We run the 3D printing rooms in a few hundred schools, and I want us to build our own printer: a plain desktop machine for 1.75 mm plastic filament, with a colour touchscreen. We'd make about 3,000 a year. We own them, and our technicians repair them on site with hex keys, spanners and a screwdriver, so worn or broken bits have to come off without stripping the machine. I'd like the whole thing built for about 160 dollars.

It should print 220 x 220 x 250 mm and carry a print of up to 1 kg. Head and bed should move at 150 mm/s, and height at 10 mm/s. The nozzle has to reach 250 °C and the bed 100 °C. Our reels are 166 mm across and 58 wide with a 40 mm bore; allow 12 N on the holder. If the power drops, the head mustn't sink into the print.

It lives in a shelf bay 600 wide, 650 deep and 800 high. That includes the reel, the cables and everything that moves. One person carries it, so keep it under 10 kg without the reel. People steady these things by the top, so it should take a 20 N push there, front or back. It plugs into 230 V with a standard IEC lead, draws no more than 350 W, and has one switch that kills everything. Teachers start jobs from a microSD card or over USB.

The designer's answer:

**What the numbers ask for**

The hard cases are a 1 kg print on a moving axis at 150 mm/s, a reel high on the frame, and a push at the top. I plan for 3 m/s², which reaches full speed in 0.15² / (2 x 3) = 3.8 mm. The cost aim pushes towards few motors, catalogue profile and pieces without expensive tools.

**Which axis moves what**

One layout is a box with the bed rising and the head moving in both level directions. It keeps the print still, but needs at least four posts and a second level guide. The other is a portal with the bed sliding front to back. A 235 mm bed with 222 mm of travel sweeps 457 mm, which the 650 mm bay allows. The portal needs two uprights and one beam, so cost decides for it. The price is that the bed motor must accelerate the print.

Supply and mainboard go under the deck. Between deck and cover there are 34 mm, which takes a 30 mm supply. The cover stands 10 mm above the shelf and lets air in. The reel sits above and behind the top bar, so it needs no shelf width to the right.

**Rolling on the frame itself**

Linear rails would be stiffer, but every axis would need one besides its profile. Acetal V-wheels run directly on the 20 mm V-slot profile: three on each upright, three on the head and four under the bed. One side of each set stands on eccentric spacers, which take out play with a spanner. Each wheel runs on one M5 screw.

A 10 N print at the edge of the build area tips the bed with 10 x 110 = 1,100 N mm. Over the 60 mm wheel track that is 18 N a side.

**Four motors and what they must push**

X and Y use 0.28 N m steppers on 20-tooth GT2 pulleys. At 6.37 mm radius that gives 44 N peak, and I rate it at 22 N.
- X: the head is about 0.3 kg, so it needs 0.9 N plus wheel drag.
- Y: bed and print are about 2.1 kg, so it needs 6.3 N plus drag.
- 150 mm/s is 3.75 turns a second, an easy speed for these motors.

Z lifts beam and head, about 1.6 kg or 16 N. The same motor on an 8 mm lead at 30% efficiency gives 2π x 280 x 0.3 / 8 = 66 N peak, 33 N rated. A second screw would hold the right end too, but adds a motor, a coupler and a screw. I use one, behind the left upright, and let the right end follow on wheels 72 mm apart.

The feeder could ride on the head. Its motor weighs 280 g, which would nearly double the moving mass, so it sits on the beam's left end and pushes through a PTFE tube. A 0.4 N m motor at about 5.25 mm radius gives 76 N peak. The lever spring gives 28 N at 27.5 mm from the pivot; the roller is at 15.5 mm, so it presses the filament with 50 N.

**A portal that stands on thin sheet**

The base is a folded 1.2 mm steel tray, light enough to carry. Such a deck can't hold an upright by itself. A 20 x 20 cross member lies beneath it, and M5 bolts clamp the deck between member and uprights. The uprights are 20 x 40, with the 40 mm side along the head's travel.

The push at the top acts across their thin side: 20 N x 445 mm = 8.9 N m, or 4.45 N m each if shared. Side plates of 2.5 mm therefore tie each upright to the base wall. Their wall screws are 44 mm apart and would see 101 N each if the plate took it all. The two in each upright's slot, 16 mm apart, would see 278 N. On the left the wall holes are slots, where only friction holds.

The rear feet stand 52 mm behind the base, on 3 mm straps screwed under the cover. If the whole weight with reel and print comes on them, each carries about 55 N, which puts 55 x 52 / 30 = 95 MPa in its strap; DC01 yields at 140 or more.

**Belts that stay level**

Both belts run level where they meet their carriages, so their length doesn't change along the stroke. The Y belt returns through the rail's hollow. Its idler bracket slides on the rail for tension; X has a hand wheel that draws its idler outward. The X belt's ends turn down over rounded saddles behind the carriage.

Each belt comes cut to length, with a brass ferrule crimped on both ends. At 7.6 x 3 mm the ferrules pass through the rail's hollow, 12 mm wide, and along the beam's upper slot, 11 mm wide inside. The Y belt's ends hook into open slits under the bed, the X belt's into an anchor that unscrews from the carriage. Between the X idler and its fork a ferrule has no room, so that idler's axle is drawn while the belt goes round.

**Heat where it is wanted**

The bed is 3 mm aluminium, 0.44 kg, with a 220 W foil beneath. Warming the plate by 80 K takes about 32 kJ, so a few minutes. It floats on four springs over hand wheels. Each spring presses with 7.6 N/mm x 5.2 mm = 40 N and has 3.8 mm left if the nozzle comes down too far.

The hotend has a 40 W cartridge, a stainless heat break and a finned sink. One fan cools the sink. A blower sends air down at 22 degrees, under the silicone sock and onto the fresh bead.

**Processes for 3,000 a year**

Eighteen pieces are DC01 sheet, laser-cut, folded where needed and powder-coated. That needs few dedicated tools, such as mandrels for the narrow U-shaped pieces, and a changed hole costs little. It asks for bend reliefs, inside radii near the thickness and holes clear of the folds. The two front wheel plates are 5052 aluminium, to lighten the beam.

Profiles are sawn, drilled and tapped. Hand wheels, feeder body, lever, duct and reel tube are moulded; five hand wheels a printer make 15,000 a year, which pays for a mould. They get draft. Wheels are turned, so that rim and bearing seats run true.

Motors, supply, display, fans, switches, bearings, belts and lead screw are bought.

**Cables that follow three axes**

An 8 mm main loom leaves the rear wall, arches to the beam and continues to the head as a 7 mm loom tied to the PTFE tube. The bed has its own 6 mm loom, tied twice to a tongue of the carriage so that the heater's joints don't flex. It has 250 mm to the first tie; the front of the stroke needs 175. Grommets pass the plugs, so a loom can be replaced whole.

The inlet carries fuse and switch in the live core. Earth goes to a stud on a bare pad, then to supply and cover.

**Building and repairing it**

The base gets its inlet, cross member, Y rail, supply and board first, then bed and Y drive. Uprights and side plates follow, then the Z motor. The finished beam with its head is lowered over the uprights, the lead screw goes in from above, and the top bar closes the portal. Reel arm, screen, cover and feet come last. Nozzle, fans and motors come off without opening the portal, and so do the outer wheels on the uprights. The inner ones need the beam lifted off, and the bed's wheels need its carriage run off the rail.

**Check against the brief**

- Build volume: met in X with 220 and in Y with 222. In Z the guides allow 250 and 32.6 mm of overrun, but the top is to be tested: from about 230 mm up, tube and loom touch the top bar and have to bend beneath it. If they kink or chafe, they need a lower arch or longer uprights.
- Speed and 1 kg print: met on force, 6.3 N plus drag against 22 N rated; print quality at 150 mm/s to be tested. Height at 10 mm/s: met on force, 16 N against 33 N rated.
- 250 °C and 100 °C: to be tested. A PTFE tube that butts on the nozzle would be near its limit at 250 °C, and overheated PTFE gives off harmful fumes. The heat break is therefore all metal, with a 2 mm bore, and the tube ends 5 mm up inside the cooled sink; PLA may jam more easily there.
- Reel: met. It slides over 36 mm collars; 12 N puts about 31 MPa in the arm, whose S355 yields at 355.
- Bay: height 684 mm of 800, met. Width is about 535 mm of 600 and depth about 565 mm of 650 with the cable loops. Both loops need testing at the ends of travel, where they go slack; if they leave the bay, they need guides.
- Mass: estimated at 8.5 to 9 kg against 10; to be weighed.
- 20 N at the top: the screws won't shear, but the torque at which friction holds the side plates is to be worked out. Sway and tipping to be tested; too much sway would call for wider side plates with their screws further apart, as the wheels leave no room for taller ones. The push gives 20 x 0.491 = 9.8 N m about the feet, and with the bed at the rear and all feet under the base, the printer's weight would hold only about as much. The rear feet therefore stand 70 mm further back, which adds at least 8.5 x 9.81 x 0.07 = 5.8 N m, over half as much again, within the same depth.
- Power cut: to be tested. The screw doesn't lock itself. The weight gives 16 x 8 / 2π = 20 N mm before friction, and friction and the motor's detent, about 15 N mm, must hold it. Otherwise a screw of 2 mm lead, which locks itself, has to replace it.
- 350 W: not shown. At full power all at once, heaters, motors, fans and logic would take about 320 W, or 368 W at the socket with an 87% supply. The firmware is therefore to hold the bed's heater to 90%, 22 W less: 298 / 0.87 = 343 W. Heater and supply can stray by more than those 2%, so the draw must be measured and the heater's share cut to suit.
- IEC lead and one switch: met, with a C14 inlet whose switch cuts the supply's live core. Card and USB: the front wall has their openings; starting jobs from both is to be tested.
- Repair: met for nozzle, motors, belts and the outer wheels on the uprights. Ferrules crimped on after threading would need crimping pliers on site, so spare belts come with theirs on. Missed for most other wheels, which need the beam, the hotend or the bed taken off first. Missed too for the head's two fans: they unscrew, but their leads have no plug at the head and run in the loom to the mainboard. The fans need plugs at the head, as do the heater and thermistor, which are wired the same way. Where four plugs sit beside the hotend, what holds them and how the leads then run has to be worked out. A question to you: may the wheels stay as they are?
- 160 dollars: not costed; the parts must be priced before release. One Z screw, wheels on profile, sheet with few dedicated tools and the moving bed serve it.

Weak spots: the bed is levelled by hand, and the long tube suits soft filament badly; do you print any? The beam's right end can lag behind the left: that is to be measured, and needs the second screw if prints show it. One I don't accept is a square laser-cut edge where cables pass: a chafed core can short to the frame. Those edges alone are therefore rounded to 0.5 mm before folding, by hand with a rotary burr. Brushing the whole blanks would round the holes for the clinch nuts too, and these grip only in sharp-edged holes. Wear where the looms flex over them is to be tested.

**Open points**

Not yet in the model that follows:
- Head plugs. They hold up its release: your technicians need them.
- Wheels that come off by themselves. They hold it up unless you let the present ones stay.

design.py (build123d, millimetres) builds the pieces and their assembly, and ends with product, the parts list, where each made piece names the folder of its shop programs. Its other words: bodies: what moves as one, the first standing still; joins: how the copies of a body hold; joints: a tree, each at 0 in the pose drawn; stops: copies that meet at the end of a range; couples: gears, screws, belts and cables; followers: pushed along until they touch; springs: their two ends; cables: drawn only; order: each copy with the way it comes from, and how far; show: about six seconds of the product at work; carries: the load of its use; yearly: how many are made in a year; spec: the ratings, loads, sizes and flows of such a product; drives: what moves each axis; tools: tool points with their payload. Part 1 of 4:

FILE: design.py
"""Creasee a touchscreen FDM printer with a moving bed, a climbing beam and a Bowden feeder."""

import math

from build123d import *


UP, DOWN, LEFT, RIGHT, FRONT, BACK = (0, 0, 1), (0, 0, -1), (-1, 0, 0), (1, 0, 0), (0, -1, 0), (0, 1, 0)
ON_BASE = (Align.CENTER, Align.CENTER, Align.MIN)
SIDES = (-1, 1)

# Fasteners: head diameter, head height and key; nuts: across flats and height
BUTTON = {3: (5.7, 1.65, 2), 4: (7.6, 2.2, 2.5), 5: (9.5, 2.75, 3)}
CAP = {2: (3.8, 2, 1.5), 3: (5.5, 3, 2.5), 4: (7, 4, 3), 5: (8.5, 5, 4)}
SUNK = {3: (6.72, 1.86, 2), 4: (8.96, 2.48, 2.5)}
NUT = {2: (4, 1.6), 3: (5.5, 2.4), 4: (7, 3.2), 5: (8, 4.7)}
NYLON_COLLAR, STANDOFF_TAP, POST_THREAD = {4: 1.8, 5: 1.5}, 4.5, 6
WASHER_T, TOOTHED_T, TAG_T = 1, 0.5, 0.75
CLINCH = {3: (4.2, 6.3, 1.5), 4: (5.4, 7.9, 2)}  # shank, body, height
CLEAR = {2: 2.4, 3: 3.4, 4: 4.5, 5: 5.5}
TIE_W, TIE_T, TIE_HOLE = 2.5, 1, 3.5
MAIN_LOOM, HEAD_LOOM, BED_LOOM, PTFE_D, MAINS_CORE = 8, 7, 6, 4, 2
PITCH = {2: 0.4, 3: 0.5, 4: 0.7, 5: 0.8, 6: 1, 24: 1.5}

# Sheet: thickness, and the inside radius that goes with it
# Edges that cables pass are rounded to 0.5 by hand before folding; the holes for clinch parts stay sharp, or these wouldn't grip
THIN, LIGHT, MEDIUM, PLATE, HEAVY = 1.2, 1.5, 2, 2.5, 3
BEND_R = {THIN: 1.2, LIGHT: 1.5, MEDIUM: 1.6, PLATE: 2, HEAVY: 2.5}

# V-slot profile, 20 series, slot 6
MODULE, CORE_D, LIP, SLOT_DEPTH = 20, 4.2, 1.8, 6.1
SLOT_HALF = [(5.1, 10.5), (3.1, 8.5), (3.1, 8.2), (5.5, 8.2), (5.5, 6.4), (3, 3.9)]
HOLLOW_QUARTER = [(6.1, 3), (2.9, 6.2), (2.9, 8.2)]
HALF = MODULE / 2
BOLT_SEAT_D, BOLT_SEAT, END_TAP = 9.5, 6.2, 20

# Base
BASE_W, BASE_FRONT, DECK = 330, -215, 46
BASE_REAR = 135
CORNER_GAP = 0.5
FOOT_H, FOOT_SEAT, COVER_T, LIP_W = 10, 2.8, 0.8, 20
RIM, CEILING = FOOT_H + COVER_T, DECK - THIN
LIP_X = 153
FEET = [(s * LIP_X, y) for s in SIDES for y in (BASE_FRONT + 18, BASE_REAR - 18)]
STRAPS, STRAP_W, STRAP_END, STRAP_Z = FEET[1::2], 20, 60, FOOT_H - HEAVY  # under the cover, on the base's rear foot nuts and its last cover nuts
FOOT_BACK = 70  # from those foot nuts to the rear feet, so that a push at the top doesn't tip the printer
COVER_SCREWS = [(s * LIP_X, y) for s in SIDES for y in (-150, -40, STRAP_END)]
WALL_Z = 28
CROSS_L = 326
SUPPLY_AT, SUPPLY_SIZE, SUPPLY_FAN_X = (-27.5, 72), (215, 115, 30), -60
SUPPLY_HOLES = [(x, y) for x in (-75, 75) for y in (-25, 25)]
INLET_X, INLET_Z, INLET_CUT = 118, 26.5, (47.5, 27.5)
EARTH_AT, COVER_EARTH_AT, EARTH_PAD = (115, 55), (135, 30), 12  # each on a pad that is left bare of powder
VENTS = {-1: (-110, 85), 1: (-110,)}  # in the left and the right wall; none beside the mains
BASE_TIE_Y, BASE_TIE_Z = 48, 24
BOARD_AT, BOARD_SIZE, BOARD_T, BOARD_DROP = (75, -168), (120, 91), 1.6, 8
BOARD_HOLES = [(x, y) for x in (-55, 55) for y in (-40, 40)]
BOARD_Z = DECK - BOARD_DROP
CARD_X, USB_X = 46, 72
CARD_SLIT, CARD_H = (12, 2.2), 1  # for a microSD card 11 x 1: too low to let it slip past its socket
BOARD_FAN_AT = (48, -165)
MOTOR_SOCKETS = {f"{axis} motor": (-54, -27 + 16 * k) for k, axis in enumerate(("x", "y", "z", "feed"))}
SENSOR_SOCKETS = {"x switch": (-45, -40), "y switch": (-36, -40), "z switch": (-27, -40), "run-out": (-17, -40), "nozzle thermistor": (-7, -40), "bed thermistor": (2, -40)}
FAN_SOCKETS = {name: (54, -24 + 9 * k) for k, name in enumerate(("head fan", "blower", "board fan"))}
SOCKETS, SOCKET_H = {**MOTOR_SOCKETS, **SENSOR_SOCKETS, **FAN_SOCKETS, "display": (54, 18)}, 7
TERMINALS, TERMINAL_PITCH = {"hotend": (15, -39), "bed": (28, -39), "supply": (42, -39)}, 5.08
GROMMET, REAR_GROMMET = (20, 15), (25, 19)  # hole and bore; the leads pass with their plugs on
REAR_GROMMET_X = -146
DECK_GROMMETS = [(146, -160), (-148, 92)]

# Portal
UPRIGHT_X, UPRIGHT_L = 145, 425
CORES = [s * UPRIGHT_X + k * HALF for s in SIDES for k in SIDES]
CROSS_BOLTS = [*CORES, -HALF, HALF]
TOP_Z = DECK + UPRIGHT_L + MODULE
SIDE_SLOT_Z, SIDE_WALL_Y = (59, 75), 22
Z_SWITCH_SET = 3  # the switch plate slides so far up and down the upright

# Travel
STROKE_X, STROKE_Y, STROKE_Z = 220, 220, 250
BEAM_Z, HEAD_X = 367, -38
NOZZLE_U, NOZZLE_Y, NOZZLE_DROP = 20, -53, 42  # the tip, from the carriage's middle and the beam's

# V-wheels on 625 bearings
WHEEL_D, WHEEL_W, WHEEL_CROWN, WHEEL_RIB, WHEEL_BORE, WHEEL_SEAT = 24, 10.2, 5.2, 1, 13, 15.92
BEARING_625, BEARING_624 = (5, 8.5, 16, 5), (4, 6.9, 13, 5)  # bore, inner ring, outside, width
HUB = WHEEL_RIB / 2 + BEARING_625[3]
TRACK = 10  # from a rail's face to the axle
AXLE_HOLE = 5.3  # close, so that the eccentrics keep their throw for the rails' tolerance
SPACER_D, SPACER_BORE, SPACER_L, LONG_SPACER_L = 8, 5.1, 8, 15
ECC_AF, ECC_THROW, ECC_HOLE, ECC_SPIGOT, ECC_SPIGOT_L, ECC_NOSE_D, ECC_NOSE = 10, 0.6, 7.2, 7.1, 1.8, 8, 1
STAND = HUB + SPACER_L  # from a wheel's middle to its plate
WIDE_TRACK, NARROW_TRACK = MODULE + TRACK, HALF + TRACK
Z_WHEEL_W, X_WHEEL_U = 36, 20
Y_WHEEL_V = (-22, 48)  # front and rear pair, from the middle of the bed

# Size 17 steppers, GT2 belts
MOTOR_S, MOTOR_PITCH, MOTOR_PILOT, MOTOR_SHAFT, MOTOR_L, FEED_MOTOR_L = 42.3, 31, 22, 24, 34, 40
MOTOR_HOLES = [(a * MOTOR_PITCH / 2, b * MOTOR_PITCH / 2) for a in SIDES for b in SIDES]
PILOT_HOLE = MOTOR_PILOT + 0.3
BELT_PITCH, BELT_W, BELT_BACK, BELT_LAND, BELT_TOOTH, PULLEY_TEETH = 2, 6, 0.38, 0.26, 0.7, 20
PULLEY_R = PULLEY_TEETH * BELT_PITCH / (2 * math.pi)
BELT_T = BELT_BACK + BELT_LAND + BELT_TOOTH
BELT_MID = BELT_T / 2 - BELT_BACK  # from the pitch line to the middle of the belt
PULLEY_MID, PULLEY_SCREW_Z, IDLER_SLEEVE, FERRULE_L, FERRULE_T, BELT_SLIT = 11.5, 3.5, 10, 6, 3, 2.2

# Lever microswitch 20 x 10
SWITCH_T, SWITCH_PITCH, SWITCH_HINGE, SWITCH_HOME = 6.4, 9.5, (-8.6, 7.6), 8.6
SWITCH_HOLES = [s * SWITCH_PITCH / 2 for s in SIDES]

# Gantry
PLATE_Y = -STAND - PLATE  # front of the wheel plates
BEAM_Y, BEAM_L = PLATE_Y - HALF, 326
PLATE_DROP, BRACKET_DROP = 48, 46
BEAM_SCREWS = (-158, -130, -78, 94, 155)
AXLE_X = UPRIGHT_X - WIDE_TRACK
X_MOTOR_X, X_IDLER_X = -192, 176
COVER_S, COVER_POST = 42, 27
COVER_Y = PLATE_Y - COVER_POST  # inside of the pulley cover
TENSION_SCREWS, TENSION_START, TENSION_END, TENSION_REAR = (150, 160), 145, 198, -16.5
FORK_BACK, FORK_H, FORK_TRAVEL = 188, 14, 6
SHELF_W = 47  # underside of the feeder shelf, above the beam's middle
SHELF_Z = BEAM_Z + SHELF_W + PLATE
LOOM_TAB_X, LOOM_TAB_W, LOOM_TAB_WIDE, LOOM_SLOPE = -99, 30, 16, 50

# Z drive
LEAD_AT, LEAD_L, LEAD = (-UPRIGHT_X, 34), 380, 8
LEAD_NUT_CIRCLE = 16
Z_MOTOR_TOP = DECK + MOTOR_L
MOUNT_SCREW_Z = Z_MOTOR_TOP + 9
UPRIGHT_TAPS = [(x, MOUNT_SCREW_Z - DECK - drop) for x, drop in ((-HALF, 0), (HALF, 0), (-HALF, 10))]  # M4 across the cores: two for the motor mount, and a spare one
COUPLER_D, COUPLER_L, COUPLER_SLIT, COUPLER_SCREW_X, COUPLER_SEAT = 20, 25, 1, 6.5, 3.5
COUPLER_BORES, COUPLER_SCREW_Z = (5.02, 8.02), (6, 19)
COUPLER_STEP = COUPLER_L / 2
COUPLER_Z = Z_MOTOR_TOP + MOTOR_SHAFT - COUPLER_STEP

# Feeder, about its motor's axis and from the top of the shelf
FEEDER_AT = (-111, 47)
FEEDER_S, FEEDER_BASE, FILAMENT_D, FILAMENT_H = 42, 3.5, 1.75, 11
GEAR_MODULE, GEAR_TEETH, GEAR_FACE, GEAR_L, GEAR_HUB, GEAR_BORE, GEAR_SCREW_Z = 0.3, 35, 5, 11, 9.6, 5.02, 8
GEAR_D = GEAR_MODULE * (GEAR_TEETH + 2)
FILAMENT_B = -(GEAR_D + FILAMENT_D) / 2
ROLLER_B = FILAMENT_B - (FILAMENT_D + BEARING_624[2]) / 2
PIVOT, PIVOT_BUSH = MOTOR_HOLES[0], 10
LEVER_T, LEVER_H, LEVER_L, LEVER_SWING, LEVER_PLAY = 4, 11, 50, 8, 0.2
LEVER_Z = FEEDER_BASE + LEVER_PLAY
SPRING_B, SPRING_H, SPRING_POST, SPRING_SEAT = 12, 9.2, 8, 1.2
FEED_SPRING_D, FEED_SPRING_WIRE = 8, 1
SPRING_A = PIVOT[0] + LEVER_T / 2 - SPRING_SEAT
FEED_SPRING_L = SPRING_POST + SPRING_SEAT - SPRING_A
OUTLET_A, OUTLET_DEEP, OUTLET_HALF = FEEDER_S / 2, 6.5, 6.1
NOSE_A, NOSE_HALF, FUNNEL_L = 7.5, 3.2, 2.4
OUTLET_FUNNEL, LEVER_FUNNEL, SENSOR_FUNNEL = (4.4, 2.2), (5, 2.8), (4.4, 2.4)  # mouth and throat
SHELF_REAR = FEEDER_AT[1] + FEEDER_S / 2 + 1
SENSOR_AT, SENSOR_SIZE, SENSOR_HOLES = (-174, 44), (24, 22, 16), [(-7, 6), (7, 6)]
DRAFT, LEAST_DRAFT = 1, 0.6

# Head
CARRIAGE_Y = BEAM_Y - STAND - HEAVY  # front of the X carriage
CARRIAGE_LEFT, CARRIAGE_RIGHT, CARRIAGE_TOP, CARRIAGE_LOW = -29, 31, 33, -28
ANCHOR_U, ANCHOR_T, SADDLE_R, ANCHOR_NECK, ANCHOR_EDGE, ANCHOR_BOW = 24.5, 3, 4, 2, 5, (13.5, 17.5)
SADDLE_W = -PULLEY_R - BELT_BACK - SADDLE_R  # the saddles stand in the beam's slot and hold the belt level with pulley and idler
ANCHOR_W = CARRIAGE_LOW + 3.5
ANCHOR_HOLES = [(s * ANCHOR_U, ANCHOR_W) for s in SIDES]
ANCHOR_POST = BEAM_Y - ANCHOR_T / 2 - CARRIAGE_Y - HEAVY
NOZZLE_AF, NOZZLE_CONE, NOZZLE_HEX, NOZZLE_THREAD, NOZZLE_RELIEF, NOZZLE_BORE, NOZZLE_LAND, ORIFICE = 8, 2.5, 2.5, 6, 1.6, 2, 0.8, 0.4
BLOCK_X, BLOCK_Y, BLOCK_H, BLOCK_Z = (-13, 7), (-12.5, 5.5), 12, 6  # about the nozzle's tip
HEATER_Y, HEATER_H, HEATER_SCREW_X, PROBE_Y, PROBE_L, PROBE_HOLE, PROBE_SCREW_X = -7.5, 7.5, -3, 1.5, 8, 3.1, -9
BREAK_THREAD, BREAK_NECK, BREAK_NECK_D, BREAK_SHANK, BREAK_SHANK_D, TUBE_BORE = 6.5, 3, 3.2, 12, 7.97, 4.1
BREAK_FLATS, BREAK_FLAT_L = 7, 4.6  # for the spanner and the set screw
TUBE_SEAT = 5  # the PTFE tube ends so far up inside the cooled sink
BREAK_Z = NOZZLE_CONE + NOZZLE_HEX + NOZZLE_THREAD
SINK_Z = BREAK_Z + BREAK_THREAD + BREAK_NECK
SINK_W, SINK_D, SINK_H, SINK_CORE, SINK_BORE, SINK_TAP = 20, 14, 28, 11, 8, 6
FIN_GAP, FIN_PITCH, FIN_FIRST, FIN_COUNT, SINK_SCREW_X, SINK_SCREW_H, SINK_SET_H = 2, 3.3, 6.5, 5, 7, 24.3, 3
SINK_POST = CARRIAGE_Y - NOZZLE_Y - SINK_D / 2
SINK_SCREW_W = SINK_Z + SINK_SCREW_H - NOZZLE_DROP
SHROUD_U, SHROUD_W, SHROUD_Y = (-13, 36), (-33, 14), -82
SHROUD_SCREWS = [(-3, 21), (-19.5, -2)]
FAN_S, FAN_T, FAN_PITCH = 40, 10, 32
FAN_U, FAN_W = sum(SHROUD_U) / 2, sum(SHROUD_W) / 2
FAN_SCREWS = [(s * FAN_PITCH / 2, s * FAN_PITCH / 2) for s in SIDES]
BLOWER_Y, BLOWER_PITCH, BLOWER_MOUTH = -59, 35, 28
BLOWER_HOLES = [(a * BLOWER_PITCH / 2, b * BLOWER_PITCH / 2) for a in SIDES for b in SIDES]
DUCT_T, DUCT_LOW, DUCT_SLOPE, DUCT_SPOUT, SHROUD_LIP = 1.2, -29, 22, 0.2 - FAN_T, 1.6  # the jet passes under the sock and lands from 3.5 beyond the tip to 7 before it
SOCK_T, SOCK_LIP = 1.2, 0.6
FITTING_D, HEAD_TIE_H, HEAD_TIE_TURN = 9.8, 11.5, -40

# Y axis and bed
RAIL_FRONT, RAIL_Z = -218, DECK + HALF
RAIL_REAR = 160
RAIL_L = RAIL_REAR - RAIL_FRONT
RAIL_BOLTS_Y = (0, -180)
Y_BELT_Z, Y_IDLER_Y = 63.5, -238
Y_SLIT_Z = Y_BELT_Z + PULLEY_R - BELT_MID
Y_MOTOR_X, Y_MOTOR_Y, Y_PLATE_SCREWS = -9, 190, (130, 150)
BRACKET_FRONT, BRACKET_END, BRACKET_H, BRACKET_SCREWS = -252, -196, 26, (-211, -201)  # it slides on the rail to tighten the belt
BED_CORNER = 3
BED_Y, BED_S, BED_T, BED_TOP, SURFACE_T, BED_PITCH = NOZZLE_Y, 235, 3, 101, 0.5, 170
BED_Z = BED_TOP - SURFACE_T - BED_T
BED_SCREWS = [(a * BED_PITCH / 2, b * BED_PITCH / 2) for a in SIDES for b in SIDES]
Y_CARRIAGE_Z, Y_WAIST, Y_WHEEL_EDGE = RAIL_Z + HUB + LONG_SPACER_L, 72, 11
Y_BARS = [v + s * Y_WHEEL_EDGE for v, s in zip(Y_WHEEL_V, SIDES)]  # front and rear edge of the carriage, where the belt's ends are hooked
BED_LOOM_X, LEAD_OUT_V, BED_TIES_V, TONGUE_W, TONGUE_END = -64, 60, (98, 109), 17, 116
BED_SPRING_D, BED_SPRING_WIRE, BED_SPRING_COILS = 8, 1.1, 6
BED_NUT_H = NUT[4][1]
BED_SPRING_L = BED_Z - BED_NUT_H - Y_CARRIAGE_Z - HEAVY
BED_GIVE = BED_SPRING_L - (BED_SPRING_COILS + 4) * BED_SPRING_WIRE  # until one wire is left between the coils
KNOB_D, KNOB_H, KNOB_NECK, KNOB_HUB, KNOB_WALL, KNOB_LOBES, KNOB_NUT = 42, 11, 4, 12, 2, 8, 6.3
Y_SWITCH_X, Y_SWITCH_SCREWS = 16.8, (140, 152)

X_RANGE = [s * STROKE_X / 2 - HEAD_X - NOZZLE_U for s in SIDES]
Y_OVERRUN = 2  # until the front wheels meet the idler's bracket
Y_RANGE = [-STROKE_Y / 2 - Y_OVERRUN, STROKE_Y / 2]
Z_HOME = BED_TOP + NOZZLE_DROP - BEAM_Z
Z_OVERRUN = 32.6  # past the height that it prints, until the upper wheels meet the end caps
Z_RANGE = [Z_HOME, Z_HOME + STROKE_Z + Z_OVERRUN]
X_STOP_X, X_STOP_W = HEAD_X + CARRIAGE_LEFT + X_RANGE[0], 8  # a finger of the pulley cover stops the carriage before it strikes the switch
X_SWITCH_X = X_STOP_X - SWITCH_HOME
Y_SWITCH_Y = BED_Y + Y_BARS[1] + Y_RANGE[1] + SWITCH_HOME
Z_SWITCH_Y, Z_SWITCH_Z = 20.5, BEAM_Z + Z_HOME - BRACKET_DROP - SWITCH_HOME

# Screen pod
POD_X, POD_W, POD_KNEE, POD_SLOPE, POD_L, POD_DEEP = 175.5, 114, 49, 36, 76, 18
POD_SCREWS, POD_BACK_SCREWS, POD_BACK_SCREW_DEEP = (127, 148), (-35, 35), 9.5
SCREEN_S, WINDOW, SCREEN_DROP = 39, (82, 52), 6
SCREEN_HOLES = [(x, SCREEN_S + s) for x in (-48, 48) for s in (-23, 23)]

# Spool arm
ARM_FOOT_X, ARM_W, ARM_LEAN, ARM_L, ARM_FLANGE, ARM_SCREWS = -130, 38, 26, 128, 9, (-144.5, -121)
TUBE_D, TUBE_THREAD, TUBE_L, TUBE_COLLAR, TUBE_INSIDE, TUBE_SPIGOT, TUBE_NUT_D, TUBE_NUT_H = 30, 24, 100, 36, 18.5, 11, 30, 8
TUBE_RUNOUT, TUBE_NUT_RECESS, TUBE_FLAT, TUBE_PLAY = 2.3, 0.6, 11.2, 0.1
TUBE_AT = (ARM_FOOT_X - ARM_L * math.sin(math.radians(ARM_LEAN)), HALF, TOP_Z + ARM_L * math.cos(math.radians(ARM_LEAN)))
SPOOL_D, SPOOL_W, SPOOL_BORE, SPOOL_Y, COIL_D = 166, 58, 40, 46, 154
COMB_PITCH, COMB_RIB, COMB_DEEP, LABEL_R, LABEL_TURN, LABEL_SIZE = 8, 1.6, 0.5, 45, 18, (32, 52)


def aim(at, way, across=None):
    """The place at a point, with z along way and x along across."""
    return Location(Plane(origin=at, z_dir=way, x_dir=across))


def outline(*corners):
    """A face from its corners, (x, y) or (x, y, radius)."""
    with BuildSketch() as face:
        Polygon(*[c[:2] for c in corners], align=None)
        for x, y, radius in (c for c in corners if len(c) == 3):
            fillet(face.vertices().sort_by_distance((x, y, 0))[0], radius)
    return face.sketch


def span(x0, x1, y0, y1):
    """A rectangle between its four edges."""
    return outline((x0, y0), (x1, y0), (x1, y1), (x0, y1))


def holes(d, places):
    """Round holes in the sketch at hand."""
    with Locations(*places):
        Circle(d / 2, mode=Mode.SUBTRACT)


def bore(d, depth, at, way):
    """A flat-bottomed hole in the part at hand."""
    with Locations(aim(at, way)):
        Cylinder(d / 2, depth, align=ON_BASE, mode=Mode.SUBTRACT)


def turned(*corners):
    """A solid of revolution about z from its corners (radius, z)."""
    with BuildPart() as solid:
        with BuildSketch(Plane.XZ):
            add(outline(*corners))
        revolve(axis=Axis.Z)
    return solid.part


def funnel(mouth, throat, at, way):
    """The cone that leads the filament into a hole."""
    return aim(at, way) * turned((0, 0), (mouth / 2, 0), (throat / 2, FUNNEL_L), (0, FUNNEL_L))


def setback(t, inside=90):
    """From the line where two outer faces of a sheet would meet to where the bend between them begins."""
    return (BEND_R[t] + t) / math.tan(math.radians(inside / 2))


def bend(start, end, one, other, t):
    """The bend between two panels whose outer faces would meet from start to end, and that run off along one and other."""
    start, one, other, r = Vector(start), Vector(one).normalized(), Vector(other).normalized(), BEND_R[t]
    inward, inside = (one + other).normalized(), one.get_angle(other)
    centre = start + inward * ((r + t) / math.sin(math.radians(inside / 2)))
    a, b = [(start + way * setback(t, inside) - centre).normalized() for way in (one, other)]
    with BuildPart() as corner:
        with BuildLine() as section:
            for radius in (r, r + t):
                ThreePointArc(centre + a * radius, centre - inward * radius, centre + b * radius)
            for way in (a, b):
                Line(centre + way * r, centre + way * (r + t))
        run = Vector(end) - start
        extrude(Face(section.wire()), amount=run.length, dir=run.normalized())
    return corner.part


# ---------------------------------------------------------------- Profiles


def rail_section(bays):
    """V-slot profile of one or two bays."""
    cores = [(MODULE * (k - (bays - 1) / 2), 0) for k in range(bays)]
    slot = outline(*SLOT_HALF, *[(-x, y) for x, y in SLOT_HALF[::-1]])
    with BuildSketch() as section:
        RectangleRounded(MODULE * bays, MODULE, 1.5)
        holes(CORE_D, cores)
        with Locations(*[Location(c, turn) for c in cores for turn in (0, 180)], Location(cores[0], 90), Location(cores[-1], -90)):
            add(slot, mode=Mode.SUBTRACT)
        if bays == 2:
            right = [(x, -y) for x, y in HOLLOW_QUARTER[::-1]] + HOLLOW_QUARTER
            add(outline(*right, *[(-x, -y) for x, y in right]), mode=Mode.SUBTRACT)
    return section.sketch


def make_upright():
    with BuildPart() as upright:
        extrude(rail_section(2), amount=UPRIGHT_L)
        for s in SIDES:
            bore(5, END_TAP, (s * HALF, 0, 0), UP)
            bore(5, END_TAP, (s * HALF, 0, UPRIGHT_L), DOWN)
        for x, z in UPRIGHT_TAPS:
            bore(4, MODULE, (x, HALF, z), FRONT)
    return upright.part


RAIL_TAPS = [(s * HALF, y - RAIL_FRONT) for y in RAIL_BOLTS_Y for s in SIDES]  # M5 across the cores


def make_y_rail():
    with BuildPart() as rail:
        extrude(rail_section(2), amount=RAIL_L)
        for x, z in RAIL_TAPS:
            bore(5, MODULE, (x, HALF, z), FRONT)
    return rail.part


def bolted_bar(length, bolts):
    """A 20 x 20 bar along x, with counterbored M5 holes from above."""
    with BuildPart() as bar:
        extrude(Plane.YZ * rail_section(1), amount=length / 2, both=True)
        for x in bolts:
            bore(CLEAR[5], MODULE, (x, 0, HALF), DOWN)
            bore(BOLT_SEAT_D, BOLT_SEAT, (x, 0, HALF), DOWN)
    return bar.part


def make_top_bar():
    return bolted_bar(BASE_W, CORES)


def make_cross_member():
    return bolted_bar(CROSS_L, CROSS_BOLTS)


AXLE_ROOM_D, AXLE_ROOM, AXLE_KEY_D = 11, 3.5, 6


def make_x_beam():
    with BuildPart() as beam:
        extrude(Plane.YZ * rail_section(1), amount=BEAM_L / 2, both=True)
        for x in BEAM_SCREWS:
            bore(4, MODULE, (x, 0, HALF), DOWN)
        for s in SIDES:  # room for the head of each inner Z axle, and a way in for its key
            bore(AXLE_ROOM_D, AXLE_ROOM, (s * AXLE_X, 0, HALF), DOWN)
            bore(AXLE_KEY_D, MODULE, (s * AXLE_X, 0, HALF), DOWN)
    return beam.part


def make_end_cap():
    with BuildPart() as cap:
        with BuildSketch():
            RectangleRounded(MODULE, MODULE, 1.5)
        extrude(amount=-2.5, taper=DRAFT)
        with BuildSketch():
            with Locations((0, -8), (0, 8)):
                Rectangle(6, 1.6)  # keys in two slots
        extrude(amount=3)
        chamfer(cap.edges().group_by(Axis.Z)[-1], 0.3)
        add(turned((0, 0), (CORE_D / 2 + 0.28, 0), (CORE_D / 2 + 0.23, 5), (CORE_D / 2 - 0.3, 6), (0, 6)))  # soft, and squeezed into the core
    return cap.part


# ---------------------------------------------------------------- Base


def make_base_shell():
    t, r, x, lip = THIN, setback(THIN), BASE_W / 2, BASE_W / 2 - LIP_W
    face_z = BOARD_Z - BOARD_T
    with BuildPart() as shell:
        with BuildSketch(Plane.XY.offset(CEILING)):
            add(span(r - x, x - r, BASE_FRONT + r, BASE_REAR - r))
            holes(2 * t, [(s * (x - r), y) for s in SIDES for y in (BASE_FRONT + r, BASE_REAR - r)])  # corner reliefs
            holes(CLEAR[5], [(c, 0) for c in CORES] + [(s * HALF, y) for s in SIDES for y in RAIL_BOLTS_Y])
            holes(CLEAR[4], [(SUPPLY_AT[0] + a, SUPPLY_AT[1] + b) for a, b in SUPPLY_HOLES])
            holes(CLINCH[3][0], [(BOARD_AT[0] + a, BOARD_AT[1] + b) for a, b in BOARD_HOLES])
            holes(4, [EARTH_AT])
            holes(GROMMET[0], DECK_GROMMETS)
        extrude(amount=t)
        for y, inward in ((BASE_FRONT, BACK), (BASE_REAR, FRONT)):
            add(bend((r + t - x, y, DECK), (x - r - t, y, DECK), inward, DOWN, t))
        with BuildSketch(Plane.XZ.offset(-BASE_FRONT)):
            add(span(0.2 - x, x - 0.2, RIM, DECK - r))
            with Locations((CARD_X, face_z - CARD_H)):
                RectangleRounded(*CARD_SLIT, 0.4, mode=Mode.SUBTRACT)  # leads the microSD card into its socket; its ridge stays outside
            with Locations((USB_X, face_z - 5.5)):
                RectangleRounded(13.5, 12.5, 0.6, mode=Mode.SUBTRACT)  # USB-B socket
            holes(CLINCH[4][0], [(at, WALL_Z) for at in POD_SCREWS])
        extrude(amount=-t)
        with BuildSketch(Plane.XZ.offset(-BASE_REAR)):
            add(span(0.2 - x, x - 0.2, RIM, DECK - r))
            with Locations((INLET_X, INLET_Z)):
                RectangleRounded(*INLET_CUT, 2, mode=Mode.SUBTRACT)  # IEC C14 inlet with switch
            holes(REAR_GROMMET[0], [(REAR_GROMMET_X, WALL_Z)])
        extrude(amount=t)
        for s in SIDES:
            add(bend((s * x, BASE_FRONT + r + t, DECK), (s * x, BASE_REAR - r - t, DECK), (-s, 0, 0), DOWN, t))
            with BuildSketch(Plane.YZ.offset(s * x)):
                add(span(BASE_FRONT + t + CORNER_GAP, BASE_REAR - t - CORNER_GAP, RIM + r, DECK - r))
                holes(CLINCH[4][0], [(k * SIDE_WALL_Y, WALL_Z) for k in SIDES])
                if s < 0:
                    holes(TIE_HOLE, [(BASE_TIE_Y, BASE_TIE_Z + k * (MAIN_LOOM + TIE_T) / 2) for k in SIDES])
                with Locations(*[(y, WALL_Z) for y in VENTS[s]]):
                    with GridLocations(7, 0, 8, 1):
                        SlotOverall(16, 3, rotation=90, mode=Mode.SUBTRACT)  # vents
            extrude(amount=-s * t)
            for y0, y1 in ((BASE_FRONT + t + CORNER_GAP, -HALF - 2), (HALF + 2, BASE_REAR - t - CORNER_GAP)):  # the lips leave a way in for the cross member
                add(bend((s * x, y0, RIM), (s * x, y1, RIM), (-s, 0, 0), UP, t))
                with BuildSketch(Plane.XY.offset(RIM)):
                    add(outline((s * (x - r), y0), (s * lip, y0, 3), (s * lip, y1, 3), (s * (x - r), y1)))
                    holes(CLINCH[4][0], FEET)
                    holes(CLINCH[3][0], COVER_SCREWS)
                extrude(amount=t)
    return shell.part


def make_bottom_cover():
    with BuildPart() as cover:
        with BuildSketch():
            with Locations((0, (BASE_FRONT + BASE_REAR) / 2)):
                RectangleRounded(BASE_W - 1, BASE_REAR - BASE_FRONT, 2)
            holes(CLEAR[4], [*FEET, COVER_EARTH_AT])
            holes(CLEAR[3], COVER_SCREWS + [(BOARD_FAN_AT[0] + a, BOARD_FAN_AT[1] + b) for a, b in FAN_SCREWS])
            with Locations((SUPPLY_AT[0] + SUPPLY_FAN_X, SUPPLY_AT[1]), (SUPPLY_AT[0] + 25, SUPPLY_AT[1])):
                with GridLocations(6, 32, 11, 2):
                    SlotOverall(28, 3, rotation=90, mode=Mode.SUBTRACT)
            with Locations(BOARD_FAN_AT):
                with GridLocations(5, 0, 5, 1):
                    SlotOverall(32, 3, rotation=90, mode=Mode.SUBTRACT)
        extrude(amount=COVER_T)
    return cover.part


def make_foot_strap():
    """About the base's rear foot nut; it carries a rear foot behind the base."""
    x, near = STRAP_W / 2, STRAP_END - STRAPS[0][1]
    with BuildPart() as strap:
        with BuildSketch():
            add(outline((-x, near - 9, 3), (x, near - 9, 3), (x, FOOT_BACK + x, 8), (-x, FOOT_BACK + x, 8)))
            holes(CLEAR[3], [(0, near)])
            holes(CLEAR[4], [(0, 0)])
            holes(CLINCH[4][0], [(0, FOOT_BACK)])
        extrude(amount=HEAVY)
    return strap.part


def side_plate(*top, slide=0):
    """The plate that ties an upright to the wall of the base; top: its corners above the deck, from rear to front."""
    wide, low = SIDE_WALL_Y + 8, WALL_Z - 8 - slide
    with BuildSketch() as plate:
        add(outline((-wide, low, 3), (wide, low, 3), (wide, DECK - 8, 3), (HALF, DECK + 1, 4), *top, (-HALF, DECK + 1, 4), (-wide, DECK - 8, 3)))
        holes(CLEAR[4], [(0, z) for z in SIDE_SLOT_Z])
        with Locations(*[(s * SIDE_WALL_Y, WALL_Z) for s in SIDES]):
            if slide:
                SlotCenterToCenter(2 * slide, CLEAR[4], rotation=90, mode=Mode.SUBTRACT)
            else:
                Circle(CLEAR[4] / 2, mode=Mode.SUBTRACT)
    return plate.sketch


def make_side_plate():
    top = SIDE_SLOT_Z[1] + 8
    with BuildPart() as plate:
        extrude(side_plate((HALF, top, 4), (-HALF, top, 4)), amount=PLATE)
    return plate.part


def make_switch_plate():
    top, ear, low = Z_SWITCH_Z + 4, Z_SWITCH_Y + 10, Z_SWITCH_Z - 5
    with BuildPart() as plate:
        with BuildSketch():
            add(side_plate((HALF, low, 3), (ear, low, 2), (ear, top, 2), (-HALF, top, 4), slide=Z_SWITCH_SET))
            holes(2, [(Z_SWITCH_Y + k, Z_SWITCH_Z) for k in SWITCH_HOLES])
        extrude(amount=PLATE)
    return plate.part


def make_screen_pod():
    """The face lies in z = 0 and runs up y from the knee; the skirt hangs from the knee."""
    t, r, x, inside = THIN, setback(THIN), POD_W / 2, 90 + POD_SLOPE
    knee, drop, mitre = setback(t, inside), POD_KNEE - FOOT_H, POD_DEEP / math.tan(math.radians(inside / 2)) + 0.3
    down = Vector(0, -math.sin(math.radians(POD_SLOPE)), -math.cos(math.radians(POD_SLOPE)))
    skirt = Plane(origin=(0, 0, 0), x_dir=RIGHT, z_dir=Vector(RIGHT).cross(-down))
    with BuildPart() as pod:
        with BuildSketch():
            add(span(r - x, x - r, knee, POD_L - r))
            holes(2 * t, [(s * (x - r), y) for s in SIDES for y in (knee, POD_L - r)])
            with Locations((0, SCREEN_S)):
                RectangleRounded(*WINDOW, 1.5, mode=Mode.SUBTRACT)
            holes(CLINCH[3][0], SCREEN_HOLES)
        extrude(amount=-t)
        add(bend((r + t - x, 0, 0), (x - r - t, 0, 0), BACK, down, t))
        with BuildSketch(skirt):
            add(outline((-x, -drop, 1), (x - r, -drop), (x - r, -knee), (-x, -knee)))
            holes(2 * t, [(x - r, -knee)])
            holes(CLEAR[4], [(at - POD_X, WALL_Z - POD_KNEE) for at in POD_SCREWS])
        extrude(amount=-t)
        add(bend(skirt.from_local_coords((x, -drop)), skirt.from_local_coords((x, -knee - t)), LEFT, -skirt.z_dir, t))
        with BuildSketch(Plane(origin=(x, 0, 0), x_dir=down, z_dir=RIGHT)):
            add(outline((knee + t, r), (drop, r), (drop, POD_DEEP, 2), (mitre, POD_DEEP)))
        extrude(amount=-t)
        for s, start in ((-1, [(knee + t, -r - 2), (22, -POD_DEEP)]), (1, [(mitre, -POD_DEEP)])):  # the left cheek is cut to the deck
            add(bend((s * x, knee + t, 0), (s * x, POD_L - r - t, 0), (-s, 0, 0), DOWN, t))
            with BuildSketch(Plane.YZ.offset(s * x)):
                add(outline((knee + t, -r), *start, (POD_L - 0.2, -POD_DEEP), (POD_L - 0.2, -r)))
            extrude(amount=-s * t)
        add(bend((r + t - x, POD_L, 0), (x - r - t, POD_L, 0), FRONT, DOWN, t))
        with BuildSketch(Plane.XZ.offset(-POD_L)):
            add(span(t + CORNER_GAP - x, x - t - CORNER_GAP, -POD_DEEP, -r))
            holes(CLEAR[3], [(at, -POD_BACK_SCREW_DEEP) for at in POD_BACK_SCREWS])
        extrude(amount=t)
    return pod.part


POD_LEAD_AT = (-28, 48)


def make_pod_back():
    t, r, x, top = LIGHT, setback(LIGHT), POD_W / 2 - THIN - 0.5, POD_L - THIN
    with BuildPart() as back:
        with BuildSketch(Plane.XY.offset(-POD_DEEP)):
            add(outline((-x, 23, 2), (x, 23, 2), (x, top - r), (-x, top - r)))
            with Locations(POD_LEAD_AT):
                SlotOverall(22, 9, mode=Mode.SUBTRACT)
        extrude(amount=t)
        add(bend((-x, top, -POD_DEEP), (x, top, -POD_DEEP), FRONT, UP, t))
        with BuildSketch(Plane.XZ.offset(-top)):
            add(outline((-x, r - POD_DEEP), (x, r - POD_DEEP), (x, -4, 2), (-x, -4, 2)))
            holes(CLINCH[3][0], [(at, -POD_BACK_SCREW_DEEP) for at in POD_BACK_SCREWS])
        extrude(amount=t)
    return back.part


# ---------------------------------------------------------------- Wheels


def make_wheel():
    r, w, crown = WHEEL_D / 2, WHEEL_W / 2, WHEEL_CROWN / 2
    half = [(r, crown), (r - w + crown, w), (WHEEL_SEAT / 2 + 0.3, w), (WHEEL_SEAT / 2, w - 0.3), (WHEEL_SEAT / 2, WHEEL_RIB / 2), (WHEEL_BORE / 2, WHEEL_RIB / 2)]
    return turned(*half, *[(a, -z) for a, z in half[::-1]])


def eccentric(length):
    """The bore is the z axis; hexagon and spigot lie off it, so that a spanner sets the wheel against its rail."""
    with BuildPart() as spacer:
        with Locations((ECC_THROW, 0, 0)):
            Cylinder(ECC_NOSE_D / 2, ECC_NOSE, align=ON_BASE)
        with BuildSketch(Plane.XY.offset(ECC_NOSE)):
            with Locations((ECC_THROW, 0)):
                RegularPolygon(ECC_AF / 2, 6, major_radius=False)
        extrude(amount=length - ECC_NOSE)
        with Locations((ECC_THROW, 0, length)):
            Cylinder(ECC_SPIGOT / 2, ECC_SPIGOT_L, align=ON_BASE)
        bore(SPACER_BORE, length + ECC_SPIGOT_L, (0, 0, 0), UP)
    return spacer.part


def make_eccentric():
    return eccentric(SPACER_L)


def make_long_eccentric():
    return eccentric(LONG_SPACER_L)


# ---------------------------------------------------------------- Gantry: plates lie about their upright's axis, at the beam's height


def make_left_plate():
    motor = X_MOTOR_X + UPRIGHT_X
    edge = motor - COVER_S / 2
    with BuildPart() as plate:
        with BuildSketch(Plane.XZ):
            add(outline((edge, 21, 2), (edge + 8, 21, 4), (-33, PLATE_DROP, 8), (-19, PLATE_DROP, 7), (-18, HALF, 6), (75, HALF, 3), (75, -4, 3), (22, -20, 6),
                        (22, -PLATE_DROP, 6), (-33, -PLATE_DROP, 8), (edge + 6, -21, 4), (edge, -21, 2)))
            holes(AXLE_HOLE, [(-WIDE_TRACK, s * Z_WHEEL_W) for s in SIDES])
            holes(ECC_HOLE, [(WIDE_TRACK, ECC_THROW)])
            holes(CLEAR[4], [(x + UPRIGHT_X, 0) for x in BEAM_SCREWS if x < 0])
            holes(PILOT_HOLE, [(motor, 0)])
            holes(CLEAR[3], [(motor + a, b) for a, b in MOTOR_HOLES])
        extrude(amount=PLATE)
    return plate.part


def make_right_plate():
    with BuildPart() as plate:
        with BuildSketch(Plane.XZ):
            add(outline((-58, -4, 3), (-19, -13, 5), (-18, -PLATE_DROP, 6), (46, -PLATE_DROP, 13), (46, -27, 7), (36, -17, 8), (36, 21, 8), (46, 29, 7), (46, 49, 12),
                        (23, 49, 8), (17, 38, 6), (11, 35, 6), (-10, HALF, 8), (-58, HALF, 3)))
            holes(AXLE_HOLE, [(WIDE_TRACK, s * Z_WHEEL_W) for s in SIDES])
            holes(ECC_HOLE, [(-WIDE_TRACK, ECC_THROW)])
            holes(CLEAR[4], [(x - UPRIGHT_X, 0) for x in BEAM_SCREWS if x > 0])
        extrude(amount=PLATE)
    return plate.part


def make_feeder_bracket():
    """The rear wheel plate, folded back into the shelf for the lead nut, the feeder and the run-out sensor."""
    t, r, top = PLATE, setback(PLATE), SHELF_W + PLATE
    left, right, feeder, sensor = -42, 45, (FEEDER_AT[0] + UPRIGHT_X, FEEDER_AT[1]), (SENSOR_AT[0] + UPRIGHT_X, SENSOR_AT[1])
    far, rear, tab = feeder[0] + FEEDER_S / 2 + 1, SHELF_REAR, [LOOM_TAB_X + UPRIGHT_X + s * LOOM_TAB_WIDE / 2 for s in SIDES]
    with BuildPart() as bracket:
        with BuildSketch(Plane.XZ.offset(-STAND)):
            add(outline((left, top - r), (left, 25, 4), (-23, 25, 3), (-23, -25, 3), (-40, -25, 4), (-40, -BRACKET_DROP, 8), (-14, -BRACKET_DROP, 8), (right, -8, 8), (right, top - r)))
            holes(AXLE_HOLE, [(-WIDE_TRACK, s * Z_WHEEL_W) for s in SIDES])
            holes(6.6, [(WIDE_TRACK, 0)])  # room for the eccentric's throw
        extrude(amount=-t)
        add(bend((left, STAND, top), (right, STAND, top), BACK, DOWN, t))
        with BuildSketch(Plane.XY.offset(SHELF_W)):
            add(outline((left, STAND + r), (right, STAND + r), (right, 25, 2), (far, 25, 3), (far, rear, 2), (8, rear, 3), (-2, 57, 5), (left, 57, 3)))
            holes(PILOT_HOLE, [feeder])
            holes(CLEAR[3], [(feeder[0] + a, feeder[1] + b) for a, b in MOTOR_HOLES] + [(sensor[0] + a, sensor[1] + b) for a, b in SENSOR_HOLES])
            with Locations((0, LEAD_AT[1])):  # the nut finds the screw by 0.4 each way before it is tightened
                Circle(5.5, mode=Mode.SUBTRACT)
                SlotCenterToCenter(LEAD_NUT_CIRCLE, 3.8, mode=Mode.SUBTRACT)
        extrude(amount=t)
        add(bend((tab[0], rear + r, top), (tab[1], rear + r, top), FRONT, DOWN, t))
        with BuildSketch(Plane.XZ.offset(-rear - r)):  # the loom is tied to this tab
            add(outline((tab[0], LOOM_TAB_W - 8, 3), (tab[1], LOOM_TAB_W - 8, 3), (tab[1], top - r), (tab[0], top - r)))
            with Locations(Location((sum(tab) / 2, LOOM_TAB_W), LOOM_SLOPE)):
                holes(TIE_HOLE, [(0, s * (HEAD_LOOM + TIE_T) / 2) for s in SIDES])
        extrude(amount=t)
    return bracket.part


def make_pulley_cover():
    """About the X motor's axis; the inside of its face lies in y = 0."""
    t, r, h, ear = LIGHT, setback(LIGHT), COVER_S / 2 + 1.5, X_SWITCH_X - X_MOTOR_X + 3.5
    x = COVER_S / 2
    with BuildPart() as cover:
        with BuildSketch(Plane.XZ):
            add(outline((-x, r - h), (x, r - h), (x, -HALF, 1), (ear, -HALF, 2), (ear, HALF, 2), (x, HALF, 1), (x, h - r), (-x, h - r)))
            holes(CLEAR[3], MOTOR_HOLES)
            holes(CLEAR[2], [(X_SWITCH_X - X_MOTOR_X, k) for k in SWITCH_HOLES])
        extrude(amount=t)
        for s in SIDES:
            add(bend((-x, -t, s * h), (x, -t, s * h), BACK, (0, 0, -s), t))
            with BuildSketch(Plane.XY.offset(s * h)):
                add(outline((-x, r - t), (x, r - t), (x, COVER_POST - 0.5, 2), (-x, COVER_POST - 0.5, 2)))
                if s < 0:
                    add(outline((x, r - t), (X_STOP_X - X_MOTOR_X, r - t), (X_STOP_X - X_MOTOR_X, r - t + X_STOP_W, 2), (x, r - t + X_STOP_W)))
            extrude(amount=-s * t)
    return cover.part


def make_tensioner_housing():
    """The long leg is screwed to the beam's face; the short one butts on the beam's end and takes the belt's pull."""
    t, r, face, end = MEDIUM, setback(MEDIUM), BEAM_Y - HALF - MEDIUM, TENSION_END
    with BuildPart() as housing:
        with BuildSketch(Plane.XZ.offset(-face)):
            add(outline((TENSION_START, -HALF, 1), (end - r, -HALF), (end - r, HALF), (TENSION_START, HALF, 1)))
            holes(CLEAR[4], [(x, 0) for x in TENSION_SCREWS])
            with Locations((X_IDLER_X + 2.5, 0)):
                SlotOverall(14.5, 7.3, mode=Mode.SUBTRACT)  # guides the head of the idler's axle
        extrude(amount=-t)
        with BuildSketch(Plane.YZ.offset(end)):
            add(span(face + r, TENSION_REAR - r, -HALF, HALF))
            holes(CLEAR[4], [(BEAM_Y, 0)])
        extrude(amount=-t)
        with BuildSketch(Plane.XZ.offset(-TENSION_REAR)):
            add(span(BEAM_L / 2, end - r, -HALF, HALF))
            with Locations((X_IDLER_X + FORK_TRAVEL - MODULE, 0)):
                SlotCenterToCenter(2 * MODULE, CLINCH[4][1] + 0.4, mode=Mode.SUBTRACT)  # guides the axle's nut
        extrude(amount=t)
        for y, inward in ((face, BACK), (TENSION_REAR, FRONT)):
            add(bend((end, y, -HALF), (end, y, HALF), LEFT, inward, t))
    return housing.part


def make_tensioner_fork():  # about the idler's middle
    t, r, y, back, h = MEDIUM, setback(MEDIUM), IDLER_SLEEVE / 2 + MEDIUM, FORK_BACK + MEDIUM - X_IDLER_X, FORK_H / 2
    with BuildPart() as fork:
        with BuildSketch(Plane.YZ.offset(back)):
            add(span(r - y, y - r, -h, h))
            holes(4, [(0, 0)])
        extrude(amount=-t)
        for s, hole in ((-1, CLEAR[4]), (1, CLINCH[4][0])):
            add(bend((back, s * y, -h), (back, s * y, h), LEFT, (0, -s, 0), t))
            with BuildSketch(Plane.XZ.offset(-s * y)):
                add(outline((-h, -h, 4), (back - r, -h), (back - r, h), (-h, h, 4)))
                holes(hole, [(0, 0)])
            extrude(amount=s * t)
    return fork.part


def make_hand_wheel():
    """Levels the bed and tightens the X belt. It bears on z = 0 and holds an M4 nut."""
    r, lean = KNOB_D / 2, (KNOB_H - KNOB_NECK) * math.tan(math.radians(DRAFT))

    def rim(z, inset):
        with BuildSketch(Plane.XY.offset(z)) as lobes:
            Circle(r - inset)
            with PolarLocations(r + 3.5, KNOB_LOBES, 180 / KNOB_LOBES):
                Circle(6 + inset, mode=Mode.SUBTRACT)
            fillet(lobes.vertices(), 3.2 - inset)
        return lobes.sketch

    with BuildPart() as wheel:
        loft([rim(KNOB_NECK, 0), rim(KNOB_H, lean)])
        loft([rim(KNOB_NECK + KNOB_WALL, KNOB_WALL + lean), rim(KNOB_H, KNOB_WALL)], mode=Mode.SUBTRACT)
        add(turned((0, 0), (KNOB_HUB / 2 - 0.5, 0), (KNOB_HUB / 2, KNOB_NECK), (KNOB_HUB / 2 - 0.2, KNOB_H), (0, KNOB_H)))
        with BuildSketch(Plane.XY.offset(KNOB_NECK)):
            with PolarLocations(12.3, KNOB_LOBES):
                Circle(3)
        extrude(amount=KNOB_WALL, mode=Mode.SUBTRACT)
        with BuildSketch(Plane.XY.offset(KNOB_NUT)):
            RegularPolygon(NUT[4][0] / 2 - 0.04, 6, major_radius=False)
        extrude(amount=NUT[4][1] - 0.3, mode=Mode.SUBTRACT)
        with Locations((0, 0, KNOB_NUT + NUT[4][1] - 0.3)):
            Cone(4.1, 4.4, KNOB_H - KNOB_NUT - NUT[4][1] + 0.3, align=ON_BASE, mode=Mode.SUBTRACT)
        bore(CLEAR[4], KNOB_H, (0, 0, 0), UP)
    return wheel.part


# ---------------------------------------------------------------- Z drive


def make_z_motor_mount():  # about the motor's face
    t, r, x, wall = LIGHT, setback(LIGHT), 20, HALF - LEAD_AT[1]
    screw = MOUNT_SCREW_Z - Z_MOTOR_TOP
    with BuildPart() as mount:
        with BuildSketch():
            add(outline((-x, wall + r), (x, wall + r), (x, x + 1, 4), (-x, x + 1, 4)))
            holes(PILOT_HOLE, [(0, 0)])
            holes(CLEAR[3], MOTOR_HOLES)
        extrude(amount=t)
        add(bend((-x, wall, 0), (x, wall, 0), BACK, UP, t))
        with BuildSketch(Plane.XZ.offset(-wall)):
            add(outline((-x, r), (x, r), (x, screw + 6, 3), (-x, screw + 6, 3)))
            holes(CLEAR[4], [(s * HALF, screw) for s in SIDES])
        extrude(amount=-t)
    return mount.part


def make_coupler():
    r, (small, large) = COUPLER_D / 2, [d / 2 for d in COUPLER_BORES]
    with BuildPart() as coupler:
        add(turned((small + 0.4, 0), (r - 0.5, 0), (r, 0.5), (r, COUPLER_L - 0.5), (r - 0.5, COUPLER_L), (large + 0.4, COUPLER_L), (large, COUPLER_L - 0.4),
                   (large, COUPLER_STEP), (small, COUPLER_STEP), (small, 0.4)))
        with Locations((r / 2, 0, 0)):
            Box(r, COUPLER_SLIT, COUPLER_L, align=ON_BASE, mode=Mode.SUBTRACT)
        for z in COUPLER_SCREW_Z:
            bore(6, r, (COUPLER_SCREW_X, COUPLER_SEAT, z), BACK)
            bore(CLEAR[3], r, (COUPLER_SCREW_X, 0, z), BACK)
            bore(3, r, (COUPLER_SCREW_X, 0, z), FRONT)
    return coupler.part

# ---------------------------------------------------------------- Feeder


def make_feeder_body():
    top, swing = FILAMENT_H + OUTLET_HALF, math.radians(LEVER_SWING)
    peg = (PIVOT[0] + (LEVER_T / 2 + 1.5) * math.cos(swing) + 34 * math.sin(swing), PIVOT[1] - (LEVER_T / 2 + 1.5) * math.sin(swing) + 34 * math.cos(swing))
    with BuildPart() as body:
        with BuildSketch(Plane.XY.offset(FEEDER_BASE)):
            RectangleRounded(FEEDER_S, FEEDER_S, 3)
        extrude(amount=-FEEDER_BASE, taper=DRAFT)
        with BuildSketch(Plane.XY.offset(FEEDER_BASE)):  # outlet with its guide nose
            add(span(NOSE_A, 13, FILAMENT_B - NOSE_HALF, FILAMENT_B + NOSE_HALF))
            add(span(13, OUTLET_A, FILAMENT_B - OUTLET_HALF, FILAMENT_B + OUTLET_HALF))
        extrude(amount=top - FEEDER_BASE, taper=LEAST_DRAFT)
        with BuildSketch(Plane.XY.offset(FEEDER_BASE)):  # spring post
            add(span(SPRING_POST, SPRING_POST + 4, SPRING_B - 5.5, SPRING_B + 5.5))
        extrude(amount=LEVER_H, taper=LEAST_DRAFT)
        with Locations((*peg, FEEDER_BASE)):
            Cylinder(1.5, 2.5, align=ON_BASE)  # the lever's stop
        with BuildSketch():
            add(span(15, 19, FILAMENT_B - 3, FILAMENT_B + 3))
        extrude(amount=FILAMENT_H - OUTLET_HALF, taper=DRAFT, mode=Mode.SUBTRACT)
        add(turned((0, 0), (6.1, 0), (6, FEEDER_BASE), (0, FEEDER_BASE)), mode=Mode.SUBTRACT)
        for a, b in MOTOR_HOLES:
            bore(CLEAR[3], FEEDER_BASE, (a, b, 0), UP)
        with Locations((*MOTOR_HOLES[1], FEEDER_BASE)):  # the screw under the lever lies flush
            CounterSinkHole(CLEAR[3] / 2, SUNK[3][0] / 2, FEEDER_BASE, 90)
        for d, depth, at, way in FEEDER_PINS:
            bore(d, depth, at, way)
        add(funnel(*OUTLET_FUNNEL, OUTLET_MOUTH, RIGHT), mode=Mode.SUBTRACT)
    return body.part


OUTLET_MOUTH, LEVER_MOUTH = (NOSE_A, FILAMENT_B, FILAMENT_H), (PIVOT[0] - LEVER_T / 2, FILAMENT_B, FILAMENT_H)
FEEDER_PINS = [(7, OUTLET_DEEP, (OUTLET_A, FILAMENT_B, FILAMENT_H), LEFT), (OUTLET_FUNNEL[1], OUTLET_A - NOSE_A - FUNNEL_L, (OUTLET_A, FILAMENT_B, FILAMENT_H), LEFT),
               (FEED_SPRING_D + 0.4, SPRING_SEAT, (SPRING_POST, SPRING_B, SPRING_H), RIGHT)]
LEVER_PINS = [(LEVER_FUNNEL[1], LEVER_T, LEVER_MOUTH, RIGHT), (FEED_SPRING_D + 0.4, SPRING_SEAT, (PIVOT[0] + LEVER_T / 2, SPRING_B, SPRING_H), LEFT)]
ROLLER_Z = FILAMENT_H - BEARING_624[3] / 2


def make_feeder_lever():
    a, b = PIVOT
    with BuildPart() as lever:
        with BuildSketch(Plane.XY.offset(LEVER_Z)):
            add(outline((a - LEVER_T / 2, b + 4.2), (a + LEVER_T / 2, b + 4.2), (a + LEVER_T / 2, b + LEVER_L, 1.5), (a - LEVER_T / 2, b + LEVER_L, 1.5)))
        extrude(amount=LEVER_H, taper=LEAST_DRAFT)
        with Locations((a, b, LEVER_Z)):
            Cone(5.2, 5, PIVOT_BUSH - 2 * LEVER_PLAY, align=ON_BASE)
        with BuildSketch(Plane.XY.offset(LEVER_Z)):
            add(outline((a, b - 4), (5, ROLLER_B - 5, 4), (5, ROLLER_B + 5, 4), (a, b + 4)))
        extrude(amount=ROLLER_Z - LEVER_Z - 0.5, taper=DRAFT)
        with Locations((0, ROLLER_B, LEVER_Z)):
            Cylinder(BEARING_624[1] / 2, ROLLER_Z - LEVER_Z, align=ON_BASE)  # bears on the roller's inner ring only
        with Locations((a, b, LEVER_Z)):
            Cone(3.07, 3.18, PIVOT_BUSH, align=ON_BASE, mode=Mode.SUBTRACT)
        bore(5, ROLLER_Z, (0, ROLLER_B, LEVER_Z), UP)
        for d, depth, at, way in LEVER_PINS:
            bore(d, depth, at, way)
        add(funnel(*LEVER_FUNNEL, LEVER_MOUTH, RIGHT), mode=Mode.SUBTRACT)
    return lever.part


def make_drive_gear():
    tip, root = GEAR_D / 2, GEAR_D / 2 - 2.25 * GEAR_MODULE
    with BuildPart() as gear:
        with BuildSketch():
            Circle(root)
            with PolarLocations(0, GEAR_TEETH):
                add(outline((root - 0.1, -0.34), (tip, -0.11), (tip, 0.11), (root - 0.1, 0.34)))
        extrude(amount=GEAR_FACE)
        Cylinder(GEAR_HUB / 2, GEAR_L, align=ON_BASE)
        bore(GEAR_BORE, GEAR_L, (0, 0, 0), UP)
        bore(3, GEAR_HUB, (0, 0, GEAR_SCREW_Z), BACK)
    return gear.part


def coil(outside, wire, length):
    """A compression spring at its fitted length."""
    return make_sleeve(outside - 2 * wire, outside, length)


def make_feeder_spring():
    return coil(FEED_SPRING_D, FEED_SPRING_WIRE, FEED_SPRING_L)


def make_bed_spring():
    return coil(BED_SPRING_D, BED_SPRING_WIRE, BED_SPRING_L)


# ---------------------------------------------------------------- Head: sheet pieces lie about the carriage's middle, the hotend about the nozzle's tip


def make_x_carriage():
    with BuildPart() as carriage:
        with BuildSketch(Plane.XZ.offset(-CARRIAGE_Y)):
            add(outline((CARRIAGE_LEFT, CARRIAGE_LOW, 2), (CARRIAGE_RIGHT, CARRIAGE_LOW, 2), (CARRIAGE_RIGHT, CARRIAGE_TOP, 6), (CARRIAGE_LEFT, CARRIAGE_TOP, 6)))
            holes(AXLE_HOLE, [(s * X_WHEEL_U, NARROW_TRACK) for s in SIDES])
            holes(ECC_HOLE, [(ECC_THROW, -NARROW_TRACK)])
            holes(3, SHROUD_SCREWS + ANCHOR_HOLES + [(NOZZLE_U + s * SINK_SCREW_X, SINK_SCREW_W) for s in SIDES])
        extrude(amount=-HEAVY)
    return carriage.part


def make_belt_anchor():
    """A yoke round the lower wheel. Each end of the belt comes in level over a saddle and turns down through a slit; its ferrule sits in the pocket below."""
    outer, slit, seat = ANCHOR_U + ANCHOR_EDGE, ANCHOR_U - SADDLE_R, SADDLE_W - ANCHOR_NECK
    jaw, top, low = ANCHOR_BOW[0], SADDLE_W + 1, ANCHOR_W - ANCHOR_EDGE
    with BuildPart() as anchor:
        with BuildSketch() as yoke:
            with Locations((0, -NARROW_TRACK)):
                Circle(ANCHOR_BOW[1])
                Rectangle(2 * outer, outer, align=(Align.CENTER, Align.MIN), mode=Mode.SUBTRACT)
            add(outline((jaw, low), (outer, low, ANCHOR_EDGE), (outer, seat - 2, 3), (ANCHOR_U + SADDLE_R, SADDLE_W), (slit, SADDLE_W), (slit, seat), (slit - BELT_SLIT, seat), (slit - BELT_SLIT, top, 1), (jaw, top, 1)))
            with Locations((ANCHOR_U, SADDLE_W)):
                Circle(SADDLE_R)
            with Locations((slit - BELT_T / 2, seat)):
                Rectangle(FERRULE_T + 0.4, FERRULE_L + 1, align=(Align.CENTER, Align.MAX), mode=Mode.SUBTRACT)
            mirror(about=Plane.YZ)
            fillet([yoke.vertices().sort_by_distance((s * jaw, low, 0))[0] for s in SIDES], ANCHOR_EDGE)
            holes(2 * jaw, [(0, -NARROW_TRACK)])
            holes(CLEAR[3], ANCHOR_HOLES)
        extrude(amount=ANCHOR_T / 2, both=True)
    return anchor.part
